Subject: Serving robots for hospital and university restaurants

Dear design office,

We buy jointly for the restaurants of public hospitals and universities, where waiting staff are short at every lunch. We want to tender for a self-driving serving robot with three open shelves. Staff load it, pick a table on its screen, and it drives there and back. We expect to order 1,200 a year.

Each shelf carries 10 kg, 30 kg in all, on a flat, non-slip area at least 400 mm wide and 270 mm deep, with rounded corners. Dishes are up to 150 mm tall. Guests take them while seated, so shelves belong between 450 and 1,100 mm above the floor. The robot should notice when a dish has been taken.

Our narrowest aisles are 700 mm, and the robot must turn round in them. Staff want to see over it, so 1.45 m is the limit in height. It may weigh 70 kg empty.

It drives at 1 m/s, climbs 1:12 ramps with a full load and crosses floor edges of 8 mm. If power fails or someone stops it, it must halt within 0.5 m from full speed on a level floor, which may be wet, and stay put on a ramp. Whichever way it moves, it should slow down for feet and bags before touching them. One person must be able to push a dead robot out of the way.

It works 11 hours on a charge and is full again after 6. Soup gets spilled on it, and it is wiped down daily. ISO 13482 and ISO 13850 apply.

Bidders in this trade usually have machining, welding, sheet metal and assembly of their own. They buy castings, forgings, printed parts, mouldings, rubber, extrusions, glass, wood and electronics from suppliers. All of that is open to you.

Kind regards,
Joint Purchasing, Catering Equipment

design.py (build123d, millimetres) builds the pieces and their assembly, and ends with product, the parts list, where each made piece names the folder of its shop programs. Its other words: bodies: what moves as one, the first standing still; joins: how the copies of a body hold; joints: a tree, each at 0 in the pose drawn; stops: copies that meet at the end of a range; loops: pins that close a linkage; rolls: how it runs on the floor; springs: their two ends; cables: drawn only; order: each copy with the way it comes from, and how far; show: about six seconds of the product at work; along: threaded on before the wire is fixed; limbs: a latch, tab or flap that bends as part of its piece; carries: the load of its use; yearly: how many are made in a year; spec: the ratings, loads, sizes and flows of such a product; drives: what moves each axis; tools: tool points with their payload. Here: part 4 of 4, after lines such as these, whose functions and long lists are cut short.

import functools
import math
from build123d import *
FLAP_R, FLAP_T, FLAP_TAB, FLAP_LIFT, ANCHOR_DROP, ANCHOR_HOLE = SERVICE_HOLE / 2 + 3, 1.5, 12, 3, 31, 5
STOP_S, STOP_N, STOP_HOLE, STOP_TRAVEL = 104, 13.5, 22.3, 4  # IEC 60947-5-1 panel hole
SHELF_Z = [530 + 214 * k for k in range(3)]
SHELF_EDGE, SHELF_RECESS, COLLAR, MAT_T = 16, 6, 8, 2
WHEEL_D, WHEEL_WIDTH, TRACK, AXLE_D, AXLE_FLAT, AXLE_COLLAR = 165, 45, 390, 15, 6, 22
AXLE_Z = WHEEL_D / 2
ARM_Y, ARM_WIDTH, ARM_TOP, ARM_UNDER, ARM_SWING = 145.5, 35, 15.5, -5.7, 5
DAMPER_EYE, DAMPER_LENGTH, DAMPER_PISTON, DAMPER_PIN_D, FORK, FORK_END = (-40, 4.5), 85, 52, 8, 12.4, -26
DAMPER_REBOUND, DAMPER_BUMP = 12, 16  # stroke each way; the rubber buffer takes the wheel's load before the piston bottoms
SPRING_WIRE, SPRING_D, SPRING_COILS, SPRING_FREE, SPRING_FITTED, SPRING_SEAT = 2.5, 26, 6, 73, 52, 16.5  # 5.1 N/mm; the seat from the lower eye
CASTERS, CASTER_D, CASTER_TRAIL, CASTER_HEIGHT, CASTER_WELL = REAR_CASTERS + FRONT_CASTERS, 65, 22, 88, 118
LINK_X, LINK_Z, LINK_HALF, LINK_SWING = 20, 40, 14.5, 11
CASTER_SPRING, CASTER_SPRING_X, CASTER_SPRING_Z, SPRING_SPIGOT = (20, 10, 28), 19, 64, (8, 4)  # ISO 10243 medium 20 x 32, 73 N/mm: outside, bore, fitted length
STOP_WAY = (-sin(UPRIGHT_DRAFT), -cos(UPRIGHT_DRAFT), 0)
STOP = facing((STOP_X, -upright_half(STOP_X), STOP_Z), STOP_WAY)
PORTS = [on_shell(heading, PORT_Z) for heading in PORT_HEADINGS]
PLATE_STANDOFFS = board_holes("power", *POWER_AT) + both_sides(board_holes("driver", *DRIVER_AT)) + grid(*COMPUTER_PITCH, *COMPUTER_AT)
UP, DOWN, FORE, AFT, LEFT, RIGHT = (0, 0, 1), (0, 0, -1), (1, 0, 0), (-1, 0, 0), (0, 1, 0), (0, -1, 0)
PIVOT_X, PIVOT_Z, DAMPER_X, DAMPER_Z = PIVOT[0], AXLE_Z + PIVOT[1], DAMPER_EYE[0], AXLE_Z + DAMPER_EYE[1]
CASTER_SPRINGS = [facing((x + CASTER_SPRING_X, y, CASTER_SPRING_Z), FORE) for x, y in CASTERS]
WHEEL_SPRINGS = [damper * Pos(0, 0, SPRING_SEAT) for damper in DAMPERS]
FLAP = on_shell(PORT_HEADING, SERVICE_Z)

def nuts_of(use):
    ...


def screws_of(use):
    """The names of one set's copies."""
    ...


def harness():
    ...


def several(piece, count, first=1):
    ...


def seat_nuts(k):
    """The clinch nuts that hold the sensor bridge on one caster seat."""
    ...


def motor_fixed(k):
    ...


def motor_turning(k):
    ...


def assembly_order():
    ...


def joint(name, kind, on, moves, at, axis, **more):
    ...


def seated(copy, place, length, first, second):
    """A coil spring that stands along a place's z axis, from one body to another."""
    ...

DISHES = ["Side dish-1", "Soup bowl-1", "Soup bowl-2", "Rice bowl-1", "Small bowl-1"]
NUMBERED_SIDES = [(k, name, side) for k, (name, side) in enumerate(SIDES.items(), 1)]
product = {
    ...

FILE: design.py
    "bodies": {
        "frame": ["Bottom plate-1"],
        **{
            f"{name} arm": [
                *[f"{piece}-{k}" for piece in ("Swing arm", "Axle cap", "Damper pin", "Damper clip")],
                *several("Bush", 2, 2 * k - 1), *motor_fixed(k), *screws_of(f"{name} cap"),
            ]
            for k, name, _ in NUMBERED_SIDES
        },
        **{f"{name} wheel": motor_turning(k) for k, name, _ in NUMBERED_SIDES},
        **{f"{name} damper": [f"Damper body-{k}", f"Wheel spring-{k}"] for k, name, _ in NUMBERED_SIDES},
        **{f"{name} rod": [f"Damper rod-{k}"] for k, name, _ in NUMBERED_SIDES},
        **{f"fork {k}": [f"Caster fork-{k}", f"Caster spring-{k}"] for k in range(1, 5)},
        **{f"link {k}": [f"Caster link-{k}"] for k in range(1, 5)},
        **{f"caster wheel {k}": [f"Caster wheel-{k}"] for k in range(1, 5)},
        "stop button": ["Stop button-1"],
    },
    "joins": [
        *[[f"Bush-{k}", f"Swing arm-{(k + 1) // 2}", "press"] for k in range(1, 5)],
        *[[f"Dowel-{k}", "Bottom plate-1" if k < 5 else "Middle plate-1", "press"] for k in range(1, 7)],
        ["Bumper-1", "Bumper carrier-1", "press"],  # stretched on; the shells keep its bead down in the groove
        *[[f"Cable tie-{k}", f"Lower post-{k + 2}", "tie"] for k in (1, 2)],
        # Self-clinching nuts and standoffs are pressed until the sheet flows into their groove
        *[[name, "Middle plate-1", "press"] for name in several("Long standoff", len(PLATE_STANDOFFS))],
        *[[name, "Control box-1", "press"] for name in several("Short standoff", 4) + nuts_of("fan")],
        *[[name, "Top plate-1", "press"] for name in nuts_of("angle to plate")],
        *[[name, f"Caster seat-{k}", "press"] for k in (3, 4) for name in seat_nuts(k)],
        *[[name, f"Shelf carrier-{k}", "press"] for k in (1, 2, 3) for name in nuts_of(f"carrier {k}")],
        *[[name, "Battery cradle-1", "press"] for name in nuts_of("battery bar")],
        *[[name, tab, "press"] for name, tab in zip(nuts_of("shell sides"), ("Lower tab-2", "Upper tab-2", "Lower tab-1", "Upper tab-1"))],
        *[[name, "Front shell-1", "snap"] for name in several("Range sensor", len(PORTS))],
        ["Deck-1", "Deck rim-1", "snap"],
        ["Port flap-1", "Rear shell-1", "snap"],
        *[[f"Shelf arm-{k}", f"Shelf root-{k}", "weld"] for k in (1, 2, 3)],  # MIG fillet in a jig
        # Windows, glass, key, strips, pads, seals and antennas are bonded with acrylic tape or adhesive
        *[[name, "Front shell-1", "glue"] for name in ("Light guide-1", "Nose window-1")],
        *[[name, "Upright back-1", "glue"] for name in ("Power key-1", *several("Sensor window", 6))],
        *[[name, "Head back-1", "glue"] for name in several("Antenna", 2)],
        *[[name, "Bumper carrier-1", "glue"] for name in several("Bumper switch", 2)],
        ["Battery pad-1", "Battery stop-1", "glue"],
        ["Battery pad-2", "Battery bar-1", "glue"],
        ["Deck seal-1", "Deck-1", "glue"],
        ["Spine seal-1", "Spine-1", "glue"],
        ["Tie mount-1", "Spine-1", "glue"],
        ["Light strip-1", "Slot liner-1", "glue"],
        ["Hood window-1", "Camera hood-1", "glue"],
        ["Front window-1", "Upright front-1", "glue"],
        ["Touch display-1", "Head bezel-1", "glue"],
        ["Warning label-1", "Touch display-1", "glue"],
        *[[f"Mat-{k}", f"Shelf-{k}", "rests"] for k in (1, 2, 3)],
        ["Serving tray-1", "Shelf-2", "rests"],
        *[[name, "Serving tray-1", "rests"] for name in DISHES],
    ],

    "joints": [
        *[
            each
            for _, name, side in NUMBERED_SIDES
            for each in (
                # The floor holds the wheel up against its spring
                joint(f"{name} suspension", "hinge", "frame", f"{name} arm", (PIVOT_X, side * ARM_Y, PIVOT_Z), LEFT, range=[-ARM_SWING, ARM_SWING], holds_by="load"),
                joint(f"{name} wheel", "hinge", f"{name} arm", f"{name} wheel", (0, side * TRACK / 2, AXLE_Z), LEFT),
                joint(f"{name} damper eye", "hinge", "frame", f"{name} damper", (DAMPER_X, side * ARM_Y, DAMPER_Z + DAMPER_LENGTH), LEFT),
                joint(f"{name} damper", "slide", f"{name} damper", f"{name} rod", (DAMPER_X, side * ARM_Y, DAMPER_Z + DAMPER_LENGTH / 2), UP, range=[-DAMPER_REBOUND, DAMPER_BUMP]),
            )
        ],
        *[joint(f"swivel {k}", "hinge", "frame", f"fork {k}", (x, y, 77), UP) for k, (x, y) in enumerate(CASTERS, 1)],
        *[joint(f"caster link {k}", "hinge", f"fork {k}", f"link {k}", (x + LINK_X, y, LINK_Z), LEFT, range=[0, LINK_SWING]) for k, (x, y) in enumerate(CASTERS, 1)],
        *[joint(f"caster {k}", "hinge", f"link {k}", f"caster wheel {k}", (x - CASTER_TRAIL, y, CASTER_D / 2), LEFT) for k, (x, y) in enumerate(CASTERS, 1)],
        # The button latches when pressed and is released by a twist
        joint("stop button", "slide", "frame", "stop button", STOP.position, -Vector(STOP_WAY), range=[0, STOP_TRAVEL]),
    ],
    "loops": [{"between": [f"{name} rod", f"{name} arm"], "at": (DAMPER_X, side * ARM_Y, DAMPER_Z), "axis": LEFT} for _, name, side in NUMBERED_SIDES],
    "stops": [
        *[{"joint": f"{name} suspension", "at": -ARM_SWING, "between": [f"Swing arm-{k}", f"Rebound buffer-{k}"]} for k, name, _ in NUMBERED_SIDES],
        *[{"joint": f"{name} suspension", "at": ARM_SWING, "between": [f"Swing arm-{k}", f"Buffer-{k}"]} for k, name, _ in NUMBERED_SIDES],
        *[{"joint": f"caster link {k}", "at": at, "between": [f"Caster link-{k}", f"Caster fork-{k}"]} for k in range(1, 5) for at in (0, LINK_SWING)],
    ],
    "springs": [
        *[seated(f"Wheel spring-{k}", WHEEL_SPRINGS[k - 1], SPRING_FITTED, f"{name} rod", f"{name} damper") for k, name, _ in NUMBERED_SIDES],
        *[seated(f"Caster spring-{k}", place, CASTER_SPRING[2], f"link {k}", f"fork {k}") for k, place in enumerate(CASTER_SPRINGS, 1)],
    ],
    "limbs": [{"name": "port flap", "of": "Port flap-1", "box": [[-40, -20, -10], [FLAP_R + 3, 20, 10]], "at": (FLAP * Pos(FLAP_R + 3, 0, FLAP_T)).position, "axis": Plane(FLAP).y_dir, "range": [0, 120]}],
    # 695 degrees a second on a 165 wheel is 1 m/s; the controller ramps at 0.5 m/s2, and the peak is for sills
    "drives": [{"joint": f"{name} wheel", "by": [f"Motor stator-{k}", f"Motor rotor-{k}"], "rated": 6, "peak": 15, "speed": 695, "brake": True} for k, name, _ in NUMBERED_SIDES],
    "rolls": {"along": FORE, "wheels": [*[[f"{name} wheel", f"Tyre-{k}"] for k, name, _ in NUMBERED_SIDES], *[[f"caster {k}", f"Caster wheel-{k}"] for k in range(1, 5)]]},
    "tools": [{"on": f"Shelf-{k}", "at": (-20, 0, z - SHELF_RECESS), "payload_kg": 10} for k, z in enumerate(SHELF_Z, 1)],
    "carries": [{"on": [f"Shelf-{k}"], "newtons": 100} for k in (1, 2, 3)],
    # Rails; each motor takes 8 A at its rated torque and 20 A at its peak
    #   25.2 V 40 A peak: battery, 40 A fuse, XT60, power board; the charger's 5 A joins here through its own fuse and diodes, so the pack charges with the robot off
    #   25.2 V 40 A peak: power board, XT60, contactor, an XT30 to each motor driver; a diode leads braking current back round the open contactor
    #   25.2 V 5 A: power board's fuse, main switch, then a load switch that the key closes and the controller holds; to the converters, the coil, the brakes and the drivers' logic
    #   25.2 V 2 A: a fuse ahead of the main switch, through the release button to the brakes
    #   24 V 1 A: backup battery, into the same line ahead of the release button; a diode in each feed keeps the two apart
    #   3.3 V 10 mA: power board's standby regulator behind the main switch, to the key
    #   12 V 3 A: power board's first converter, to computer and fan
    #   12 V 3 A: power board's second converter, to lidar and head
    #   5 V 3 A: power board's third converter, to controller, range sensors, ToF boards and light strip
    #   5 V 3 A: display board's converter, to panel and amplifier
    # XT30 and XT60 plugs are wired to their moulded marks: plus at the square end, minus at the chamfered one
    # Each hub motor: its driver's three half bridges by the 6 mm lead and a 50 A plug, Hall sensors and encoder by the 3 mm lead, brake by the 2.5 mm lead, all out of the axle
    # Brakes, 0.5 A each: the power board's high-side switch, fed through the stop button, lifts them while the contactor is armed and holds them at half voltage; without current their springs apply them
    # Release button, red lead: while it is held the brakes are lifted for pushing, also with the robot stopped, switched off, shut down at the pack's 5% reserve or with the pack cut off; the drives get nothing from it
    # Drivers: RS-485 and enable line from the controller, grey leads. Controller: serial lead from the computer
    # Each RS-485 pair passes a TVS array at its socket, on the controller, the drivers and the ToF boards
    # Contactor: the controller precharges the motor rail, measures it and then arms the coil; a live charger blocks the coil
    # Stop button, yellow leads: one contact cuts coil, precharge and brakes on the power board; the other drops the enable line through a gate on the controller, whatever its chip does
    # Bumper strips, range sensors, light strip: a lead each to the controller. ToF boards: one daisy chain up the spine
    # Lidar: Ethernet, cameras and panel: USB, radio: a serial pair, all to the computer. Fan, key: power board. Speaker, panel, antennas: display board
    "cables": harness(),
    "order": assembly_order(),
    "show": [
        {"light": True, "seconds": 0.5},
        {"move": {"roll": 1200}, "seconds": 3.5},
        {"move": {"roll": 1140, **{f"swivel {k}": 180 for k in range(1, 5)}}, "seconds": 0.8},
        {"move": {"roll": 900}, "seconds": 1.8},  # it backs off slowly: only the bumper senses behind
        {"move": {"stop button": STOP_TRAVEL}, "seconds": 0.5},
    ],
    "spec": {"size": [510, 510, 1300], "grams": 60000, "volts": 25.2, "run_hours": 11},
}
